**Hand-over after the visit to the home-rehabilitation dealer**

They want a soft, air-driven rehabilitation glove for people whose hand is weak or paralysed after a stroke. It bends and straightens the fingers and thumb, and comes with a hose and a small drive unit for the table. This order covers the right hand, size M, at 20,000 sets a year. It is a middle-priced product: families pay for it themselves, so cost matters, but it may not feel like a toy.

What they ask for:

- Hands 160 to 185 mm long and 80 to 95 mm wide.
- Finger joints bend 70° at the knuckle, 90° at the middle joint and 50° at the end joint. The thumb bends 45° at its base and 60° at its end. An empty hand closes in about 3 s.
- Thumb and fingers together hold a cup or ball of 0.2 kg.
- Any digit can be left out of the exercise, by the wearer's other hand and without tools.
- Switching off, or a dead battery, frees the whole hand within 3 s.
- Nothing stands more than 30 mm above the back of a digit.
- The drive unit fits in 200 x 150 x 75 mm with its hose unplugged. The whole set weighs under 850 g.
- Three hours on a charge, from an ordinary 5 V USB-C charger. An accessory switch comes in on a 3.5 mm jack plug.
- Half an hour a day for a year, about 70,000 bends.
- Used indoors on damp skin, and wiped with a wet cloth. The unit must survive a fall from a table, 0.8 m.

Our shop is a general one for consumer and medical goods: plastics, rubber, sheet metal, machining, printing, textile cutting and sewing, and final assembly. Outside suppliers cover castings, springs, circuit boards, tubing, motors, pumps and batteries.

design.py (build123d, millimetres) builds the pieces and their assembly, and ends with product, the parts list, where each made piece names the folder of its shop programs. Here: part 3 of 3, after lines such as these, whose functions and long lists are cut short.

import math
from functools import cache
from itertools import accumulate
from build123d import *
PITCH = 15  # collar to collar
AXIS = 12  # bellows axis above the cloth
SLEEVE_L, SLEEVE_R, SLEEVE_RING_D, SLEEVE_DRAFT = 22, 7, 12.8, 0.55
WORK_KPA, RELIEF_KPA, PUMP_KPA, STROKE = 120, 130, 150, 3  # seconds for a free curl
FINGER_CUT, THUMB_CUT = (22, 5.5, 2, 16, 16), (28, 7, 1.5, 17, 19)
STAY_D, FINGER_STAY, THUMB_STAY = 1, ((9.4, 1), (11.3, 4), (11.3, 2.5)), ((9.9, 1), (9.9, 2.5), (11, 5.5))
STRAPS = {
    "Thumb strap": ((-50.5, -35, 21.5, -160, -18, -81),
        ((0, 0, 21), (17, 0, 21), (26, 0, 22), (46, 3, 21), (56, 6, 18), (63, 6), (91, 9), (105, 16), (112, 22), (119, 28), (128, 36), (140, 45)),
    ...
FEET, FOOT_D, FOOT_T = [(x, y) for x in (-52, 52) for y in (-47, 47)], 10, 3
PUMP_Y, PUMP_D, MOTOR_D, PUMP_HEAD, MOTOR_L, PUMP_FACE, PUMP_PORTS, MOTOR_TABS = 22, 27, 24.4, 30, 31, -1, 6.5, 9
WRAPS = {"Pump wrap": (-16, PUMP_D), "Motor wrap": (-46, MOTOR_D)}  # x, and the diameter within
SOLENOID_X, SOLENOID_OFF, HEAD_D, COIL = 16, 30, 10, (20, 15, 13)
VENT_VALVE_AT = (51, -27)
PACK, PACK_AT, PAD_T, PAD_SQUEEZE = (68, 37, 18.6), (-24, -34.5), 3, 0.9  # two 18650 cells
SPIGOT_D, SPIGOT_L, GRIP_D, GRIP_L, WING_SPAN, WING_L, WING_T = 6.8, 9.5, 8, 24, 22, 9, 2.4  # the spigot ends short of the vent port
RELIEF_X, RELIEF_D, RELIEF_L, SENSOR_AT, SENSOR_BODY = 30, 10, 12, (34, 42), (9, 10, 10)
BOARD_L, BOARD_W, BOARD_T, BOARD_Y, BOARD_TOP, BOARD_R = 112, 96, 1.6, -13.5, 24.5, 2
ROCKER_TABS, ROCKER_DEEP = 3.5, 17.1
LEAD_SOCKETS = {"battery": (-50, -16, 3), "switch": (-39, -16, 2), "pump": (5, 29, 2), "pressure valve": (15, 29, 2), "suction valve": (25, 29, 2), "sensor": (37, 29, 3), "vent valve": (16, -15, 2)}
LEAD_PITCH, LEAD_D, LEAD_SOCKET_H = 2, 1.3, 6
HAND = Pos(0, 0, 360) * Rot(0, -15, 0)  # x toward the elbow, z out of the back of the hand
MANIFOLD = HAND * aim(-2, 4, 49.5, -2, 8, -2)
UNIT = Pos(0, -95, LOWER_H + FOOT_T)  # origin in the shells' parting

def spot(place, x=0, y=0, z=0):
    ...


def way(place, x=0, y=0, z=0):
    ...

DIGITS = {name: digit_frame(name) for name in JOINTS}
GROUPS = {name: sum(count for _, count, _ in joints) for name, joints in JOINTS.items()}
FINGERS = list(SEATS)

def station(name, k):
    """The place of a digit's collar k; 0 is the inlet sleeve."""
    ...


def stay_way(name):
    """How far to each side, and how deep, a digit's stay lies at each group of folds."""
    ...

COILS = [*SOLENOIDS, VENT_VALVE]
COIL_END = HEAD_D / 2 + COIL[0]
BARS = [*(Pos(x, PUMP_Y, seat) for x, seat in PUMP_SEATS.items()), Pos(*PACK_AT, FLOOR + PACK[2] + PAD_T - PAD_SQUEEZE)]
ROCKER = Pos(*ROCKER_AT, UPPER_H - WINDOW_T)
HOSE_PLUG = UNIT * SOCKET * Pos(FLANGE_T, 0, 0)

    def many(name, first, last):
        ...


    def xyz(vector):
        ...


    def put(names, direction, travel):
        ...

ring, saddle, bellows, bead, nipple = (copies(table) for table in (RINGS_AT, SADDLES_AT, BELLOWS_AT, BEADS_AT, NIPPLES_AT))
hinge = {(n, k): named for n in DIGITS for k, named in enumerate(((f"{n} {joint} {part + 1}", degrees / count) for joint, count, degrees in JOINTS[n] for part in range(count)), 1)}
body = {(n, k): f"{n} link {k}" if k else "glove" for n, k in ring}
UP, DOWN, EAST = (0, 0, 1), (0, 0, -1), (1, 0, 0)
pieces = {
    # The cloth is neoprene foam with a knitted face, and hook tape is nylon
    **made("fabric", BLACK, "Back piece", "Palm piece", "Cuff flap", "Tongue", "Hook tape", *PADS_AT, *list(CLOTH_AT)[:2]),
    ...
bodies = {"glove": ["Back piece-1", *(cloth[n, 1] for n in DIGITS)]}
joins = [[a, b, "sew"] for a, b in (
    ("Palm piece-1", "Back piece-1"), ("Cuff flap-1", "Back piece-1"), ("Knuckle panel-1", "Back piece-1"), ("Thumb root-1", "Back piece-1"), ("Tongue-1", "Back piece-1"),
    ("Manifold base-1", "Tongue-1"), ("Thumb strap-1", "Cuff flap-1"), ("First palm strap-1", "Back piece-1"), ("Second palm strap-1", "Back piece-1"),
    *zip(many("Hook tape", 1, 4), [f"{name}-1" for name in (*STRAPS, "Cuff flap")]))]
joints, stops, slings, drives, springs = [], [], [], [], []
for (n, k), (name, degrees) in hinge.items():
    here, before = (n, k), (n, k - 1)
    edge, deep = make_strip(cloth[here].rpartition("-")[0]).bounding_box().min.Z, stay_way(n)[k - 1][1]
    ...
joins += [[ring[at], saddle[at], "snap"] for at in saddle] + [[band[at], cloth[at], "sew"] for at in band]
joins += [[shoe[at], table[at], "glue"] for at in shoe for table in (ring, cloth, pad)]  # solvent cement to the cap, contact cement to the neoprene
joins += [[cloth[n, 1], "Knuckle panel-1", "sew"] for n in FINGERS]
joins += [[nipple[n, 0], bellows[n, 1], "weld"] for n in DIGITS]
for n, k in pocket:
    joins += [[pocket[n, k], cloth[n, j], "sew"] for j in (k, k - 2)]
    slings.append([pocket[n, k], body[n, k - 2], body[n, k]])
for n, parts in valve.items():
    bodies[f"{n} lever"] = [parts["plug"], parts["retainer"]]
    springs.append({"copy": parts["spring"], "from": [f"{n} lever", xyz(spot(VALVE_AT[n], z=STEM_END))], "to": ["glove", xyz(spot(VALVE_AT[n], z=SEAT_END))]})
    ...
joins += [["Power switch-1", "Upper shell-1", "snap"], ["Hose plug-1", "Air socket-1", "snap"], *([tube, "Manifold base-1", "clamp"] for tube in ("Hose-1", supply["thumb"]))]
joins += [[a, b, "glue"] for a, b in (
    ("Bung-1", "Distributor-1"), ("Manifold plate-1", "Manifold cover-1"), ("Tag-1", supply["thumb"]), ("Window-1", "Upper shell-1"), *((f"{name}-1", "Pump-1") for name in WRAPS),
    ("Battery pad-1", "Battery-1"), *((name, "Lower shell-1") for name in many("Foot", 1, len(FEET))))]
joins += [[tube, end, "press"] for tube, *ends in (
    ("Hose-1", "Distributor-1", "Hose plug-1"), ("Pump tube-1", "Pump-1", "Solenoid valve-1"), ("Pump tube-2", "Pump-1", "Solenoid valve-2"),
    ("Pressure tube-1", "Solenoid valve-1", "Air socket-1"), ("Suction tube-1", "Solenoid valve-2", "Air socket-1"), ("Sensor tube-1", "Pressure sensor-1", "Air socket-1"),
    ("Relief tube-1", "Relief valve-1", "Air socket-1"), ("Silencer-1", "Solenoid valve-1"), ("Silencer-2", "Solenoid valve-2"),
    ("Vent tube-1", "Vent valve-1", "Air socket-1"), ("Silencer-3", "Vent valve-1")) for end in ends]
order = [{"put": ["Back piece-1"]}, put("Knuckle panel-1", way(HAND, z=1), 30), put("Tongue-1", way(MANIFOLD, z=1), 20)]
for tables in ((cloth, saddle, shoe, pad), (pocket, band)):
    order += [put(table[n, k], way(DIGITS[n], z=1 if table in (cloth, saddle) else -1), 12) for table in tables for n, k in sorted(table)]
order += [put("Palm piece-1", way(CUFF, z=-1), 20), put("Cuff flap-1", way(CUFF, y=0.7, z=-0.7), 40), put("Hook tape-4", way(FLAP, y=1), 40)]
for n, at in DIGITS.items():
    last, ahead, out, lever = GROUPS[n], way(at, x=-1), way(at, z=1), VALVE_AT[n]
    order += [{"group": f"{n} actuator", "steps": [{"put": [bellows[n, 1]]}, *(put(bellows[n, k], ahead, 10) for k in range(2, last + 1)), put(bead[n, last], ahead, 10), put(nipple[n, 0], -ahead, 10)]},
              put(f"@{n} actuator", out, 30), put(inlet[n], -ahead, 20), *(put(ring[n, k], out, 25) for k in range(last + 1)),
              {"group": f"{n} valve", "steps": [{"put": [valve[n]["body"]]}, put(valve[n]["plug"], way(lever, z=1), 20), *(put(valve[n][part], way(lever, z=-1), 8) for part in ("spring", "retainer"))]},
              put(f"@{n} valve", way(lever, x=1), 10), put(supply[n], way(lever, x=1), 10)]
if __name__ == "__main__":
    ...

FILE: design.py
    order += [
        {"group": "distributor", "steps": [{"put": ["Distributor-1"]}, put("Bung-1", way(MANIFOLD, y=1), 6)]}, put("@distributor", way(MANIFOLD, x=1), 10),
        put("Hose-1", way(MANIFOLD, x=1), 10), put("Manifold base-1", way(MANIFOLD, z=-1), 20), put("Manifold cover-1", way(MANIFOLD, z=1), 20),
        put(many("Manifold screw", 1, 2), way(MANIFOLD, z=-1), 16), put("Manifold plate-1", way(MANIFOLD, z=1), 5), {"put": ["Tag-1"], "in_place": "wound"},
        *(step for number, name in enumerate(STRAPS, 1) for step in ({"put": [f"{name}-1"], "in_place": "threaded"}, put(f"Hook tape-{number}", way(HAND, x=1), 40))),
        {"group": "air set", "steps": [
            {"put": ["Pump-1"]}, *({"put": [f"{name}-1"], "in_place": "wound"} for name in WRAPS), put(many("Pump tube", 1, 2), EAST, 10), put("Solenoid valve-1", (0, 1, 0), 10), put("Solenoid valve-2", (0, -1, 0), 10),
            put(many("Silencer", 1, 2), (-1, 0, 0), 10), put(["Pressure tube-1", "Suction tube-1"], EAST, 10), put("Air socket-1", EAST, 20), put("Sensor tube-1", (0, 1, 0), 8),
            put("Pressure sensor-1", (-1, 0, 0), 7), put("Relief tube-1", (-1, 0, 0), 7), put("Relief valve-1", (-1, 0, 0), 7),
            put("Vent tube-1", (0, -1, 0), 8), put("Vent valve-1", (-1, 0, 0), 8), put("Silencer-3", (-1, 0, 0), 8)]},
        {"group": "top", "steps": [
            {"put": ["Upper shell-1"]}, put("Window-1", UP, 10), put("Power switch-1", UP, 25), put("Keypad-1", DOWN, 40), put("Control board-1", DOWN, 40), put(many("Unit screw", 10, 14), DOWN, 40)]},
        {"group": "drive unit", "steps": [
            {"put": ["Lower shell-1"]}, put("@air set", UP, 50), put("Battery-1", UP, 50), put("Battery pad-1", UP, 30), put(many("Clamp bar", 1, len(BARS)), UP, 30),
            put(many("Unit screw", 1, 9), UP, 30), put("@top", UP, 40), put(many("Unit screw", 15, 18), DOWN, 55), put(many("Foot", 1, len(FEET)), DOWN, 5)]},
        {"group": "hose plug", "steps": [{"put": ["Hose plug-1"]}, put("O-ring-2", (-1, 0, 0), 10), put("O-ring-1", (-1, 0, 0), 6)]},
        put("@hose plug", (-1, 0, 0), 10), {**put("@drive unit", (-1, 0, 0), 20), "turn": {"at": xyz(spot(HOSE_PLUG)), "axis": list(EAST), "angle": 90}},
    ]

    def curl(**shares):
        return {name: round(degrees * shares.get(n, 0), 1) for (n, _), (name, degrees) in hinge.items()}

    def leads(name, *ways):
        """One wire from each pole of a socket on the board, along its way to the part."""
        x, y, poles = LEAD_SOCKETS[name]
        colours = {"sensor": ("red", "yellow", "black"), "switch": ("red", "red")}.get(name, ("red", "black", "yellow"))
        for pole, (points, colour) in enumerate(zip(ways, colours)):
            route = [((x - (pole - (poles - 1) / 2) * LEAD_PITCH, y, BOARD_TOP - BOARD_T - LEAD_SOCKET_H), DOWN), *points]
            yield {"d": LEAD_D, "finish": f"{colour} plastic", "through": [["glove", xyz(spot(UNIT, *at)), list(heading)] for at, heading in route]}

    def stay(n):
        """A digit's stay: an endless loop behind the long saddle, along both edges and round the shoe's nose."""
        places, last, (nose, ahead) = stay_way(n), GROUPS[n], (THUMB_CUT if n == "thumb" else FINGER_CUT)[3:]
        (tail, shallow), (wide, deep), long = places[0], places[-1], nose + STAY_D / 2
        half = [(0, (SLEEVE_L + STAY_D, 0, -shallow), (0, 1)), (0, (SLEEVE_L + STAY_D, tail - 3, -shallow), (0, 1)), (0, (SLEEVE_L - 2, tail, -shallow), (-1, 0)),
                *((k, (PITCH / 2, y, -z), (-1, 0)) for k, (y, z) in enumerate(places, 1)),
                *((last, (nose - ahead - long * math.sin(a), wide * math.cos(a), -deep), (-math.cos(a), -wide / long * math.sin(a))) for a in map(math.radians, (0, 45, 90)))]
        return {"d": STAY_D, "finish": "#8a4a22 rubber", "through": [[body[n, k], xyz(spot(station(n, k), x, side * y, z)), xyz(way(DIGITS[n], side * along, across))]
                                                                   for side, points in ((1, half), (-1, half[-2::-1])) for k, (x, y, z), (along, across) in points]}

    tabs_x, pack_end, WEST = PUMP_FACE - PUMP_HEAD - MOTOR_L - 3, PACK_AT[0] - PACK[0] / 2, (-1, 0, 0)
    coil_x = [spot(at, COIL[0] / 2 - COIL_END).X for at in COILS]
    product = {
        "name": "soft pneumatic rehabilitation glove",
        "yearly": 20000,
        "stands": False,
        "mounted": ["Back piece-1", "Palm piece-1"],  # worn on the hand
        "pieces": pieces,
        "bodies": bodies,
        "joins": joins,
        "joints": joints,
        "stops": stops,
        "slings": slings,
        "springs": springs,
        "drives": drives,
        # A cup or ball of 0.2 kg, shared by the five digits.
        "tools": [{"on": ring[n, GROUPS[n]], "at": xyz(spot(station(n, GROUPS[n]), z=-AXIS)), "payload_kg": 0.04} for n in DIGITS],
        # Rails: USB-C 5 V 2 A to the boost charger; the pack's 7.4 V, fused at 2 A, through the power switch (J7, two wires) to pump, solenoids and regulator;
        # 5 V 150 mA from the regulator to controller, display, buzzer and sensor.
        # Pump 0.6 A: Q2, socket J1. Pressure valve 0.14 A: Q3, J2. Suction valve 0.14 A: Q4, J3. Vent valve 0.07 A: Q7, J8. Each has a flyback diode and two wires.
        # Battery: BT1, with its thermistor on the third wire. Pressure sensor: J4, three wires, fed by Q5 while the vent valve is shut, to an ADC input. The mirror glove's switch: jack J6.
        # Both solenoids on: the pump fills the glove. Both off: it empties it. The glove itself has no wire.
        # The red rocker is the stop: it cuts pump and valves whatever the controller does. So do a flat pack and a blown fuse.
        # The vent valve then drops open, and frees the open digits of pressure or vacuum in about 2 s. It opens too at a pause, and if the controller resets.
        "cables": [
            *leads("battery", *([((-62, -22 + 2 * k, 8), (-0.8, -0.6, 0)), ((-69, PACK_AT[1] + 1.6 * (k - 1), 0), DOWN), ((pack_end, PACK_AT[1] + 1.6 * (k - 1), -8), EAST)] for k in range(3))),
            *leads("switch", *([((-36 + side, -8, 10.5), (0.3, 1, 0)), ((-31 + side, 16, 19.5), (0, 1, 0)), ((-26 + side, 49 - side, 14), EAST), ((side * ROCKER_TABS - 7, 51 + side, 10), (1, -0.4, 0)),
                                (tuple(spot(ROCKER, side * ROCKER_TABS, 0, -ROCKER_DEEP)), UP)] for side in (1, -1))),
            *leads("pump", *([((-3, 41 - side, 10), (-0.3, 1, -0.3)), ((-18, 53 - side, 5), WEST), ((-48, 52 - side, 5), WEST), ((-60, 41 - side, 6), (-1, -0.6, 0)),
                              ((-72, PUMP_Y + side * MOTOR_TABS + 3, 7), (0, -1, 0)), ((tabs_x, PUMP_Y + side * MOTOR_TABS, 0), (0.8, 0, -0.6))] for side in (-1, 1))),
            *leads("pressure valve", *([((11 + side, 38, 11.5), (-0.6, 0.8, 0)), ((3 + side * 2, 47, 12), (-0.4, 0.9, 0)), ((coil_x[0] + side * 2, PUMP_Y + SOLENOID_OFF + 2, COIL[2] / 2), DOWN)] for side in (1, -1))),
            *leads("suction valve", *([((26 + side, 20, 11), (0, -1, 0)), ((30 + side, 0, 12), (0, -1, 0)), ((coil_x[1] + side * 2, PUMP_Y - SOLENOID_OFF, COIL[2] / 2), DOWN)] for side in (1, -1))),
            *leads("vent valve", *([((22, -20 - side, 11.5), (1, -0.5, 0)), ((31 - side * 2, -25.5 - side, 12), (1, -0.4, 0)), ((coil_x[2] - side * 2, VENT_VALVE_AT[1] - side, COIL[2] / 2), DOWN)] for side in (1, -1))),
            *leads("sensor", *([((SENSOR_AT[0] - SENSOR_BODY[0] / 2 + 2 * side, SENSOR_AT[1] - 2, SENSOR_BODY[2] / 2), DOWN)] for side in (1, 0, -1))),
            *map(stay, DIGITS),
        ],
        "order": order,
        "show": [{"move": curl(thumb=0.6, index=0.3, middle=0.42, ring=0.5, little=0.55), "seconds": 1.4}, {"move": curl(), "seconds": 1},
                 {"move": {"thumb valve": 90}, "seconds": 0.4}, {"move": curl(**dict.fromkeys(FINGERS, 0.7)), "seconds": 1.7}, {"move": curl(), "seconds": 1.2},
                 {"move": {"thumb valve": 0}, "seconds": 0.4}],
        "spec": {"grams": 670, "volts": 7.4, "watts": 6.5, "run_hours": 3, "drop_mm": 800,
                 "loads": [{"in": name, "bar": PUMP_KPA / 100} for name in ("Air socket-1", "Distributor-1", "Bellows-1")],  # all that the pump gives, should the relief valve stick
                 "flows": [{"of": "air", "bar": WORK_KPA / 100, "in": xyz(spot(HOSE_PLUG, 1 - SPIGOT_L)), "out": xyz(spot(station(n, GROUPS[n]), -1, 0, AXIS)),
                            "open": {f"{n} valve": 0}, "shut": {f"{n} valve": 90}, "bore": 1.8} for n in DIGITS]},
    }
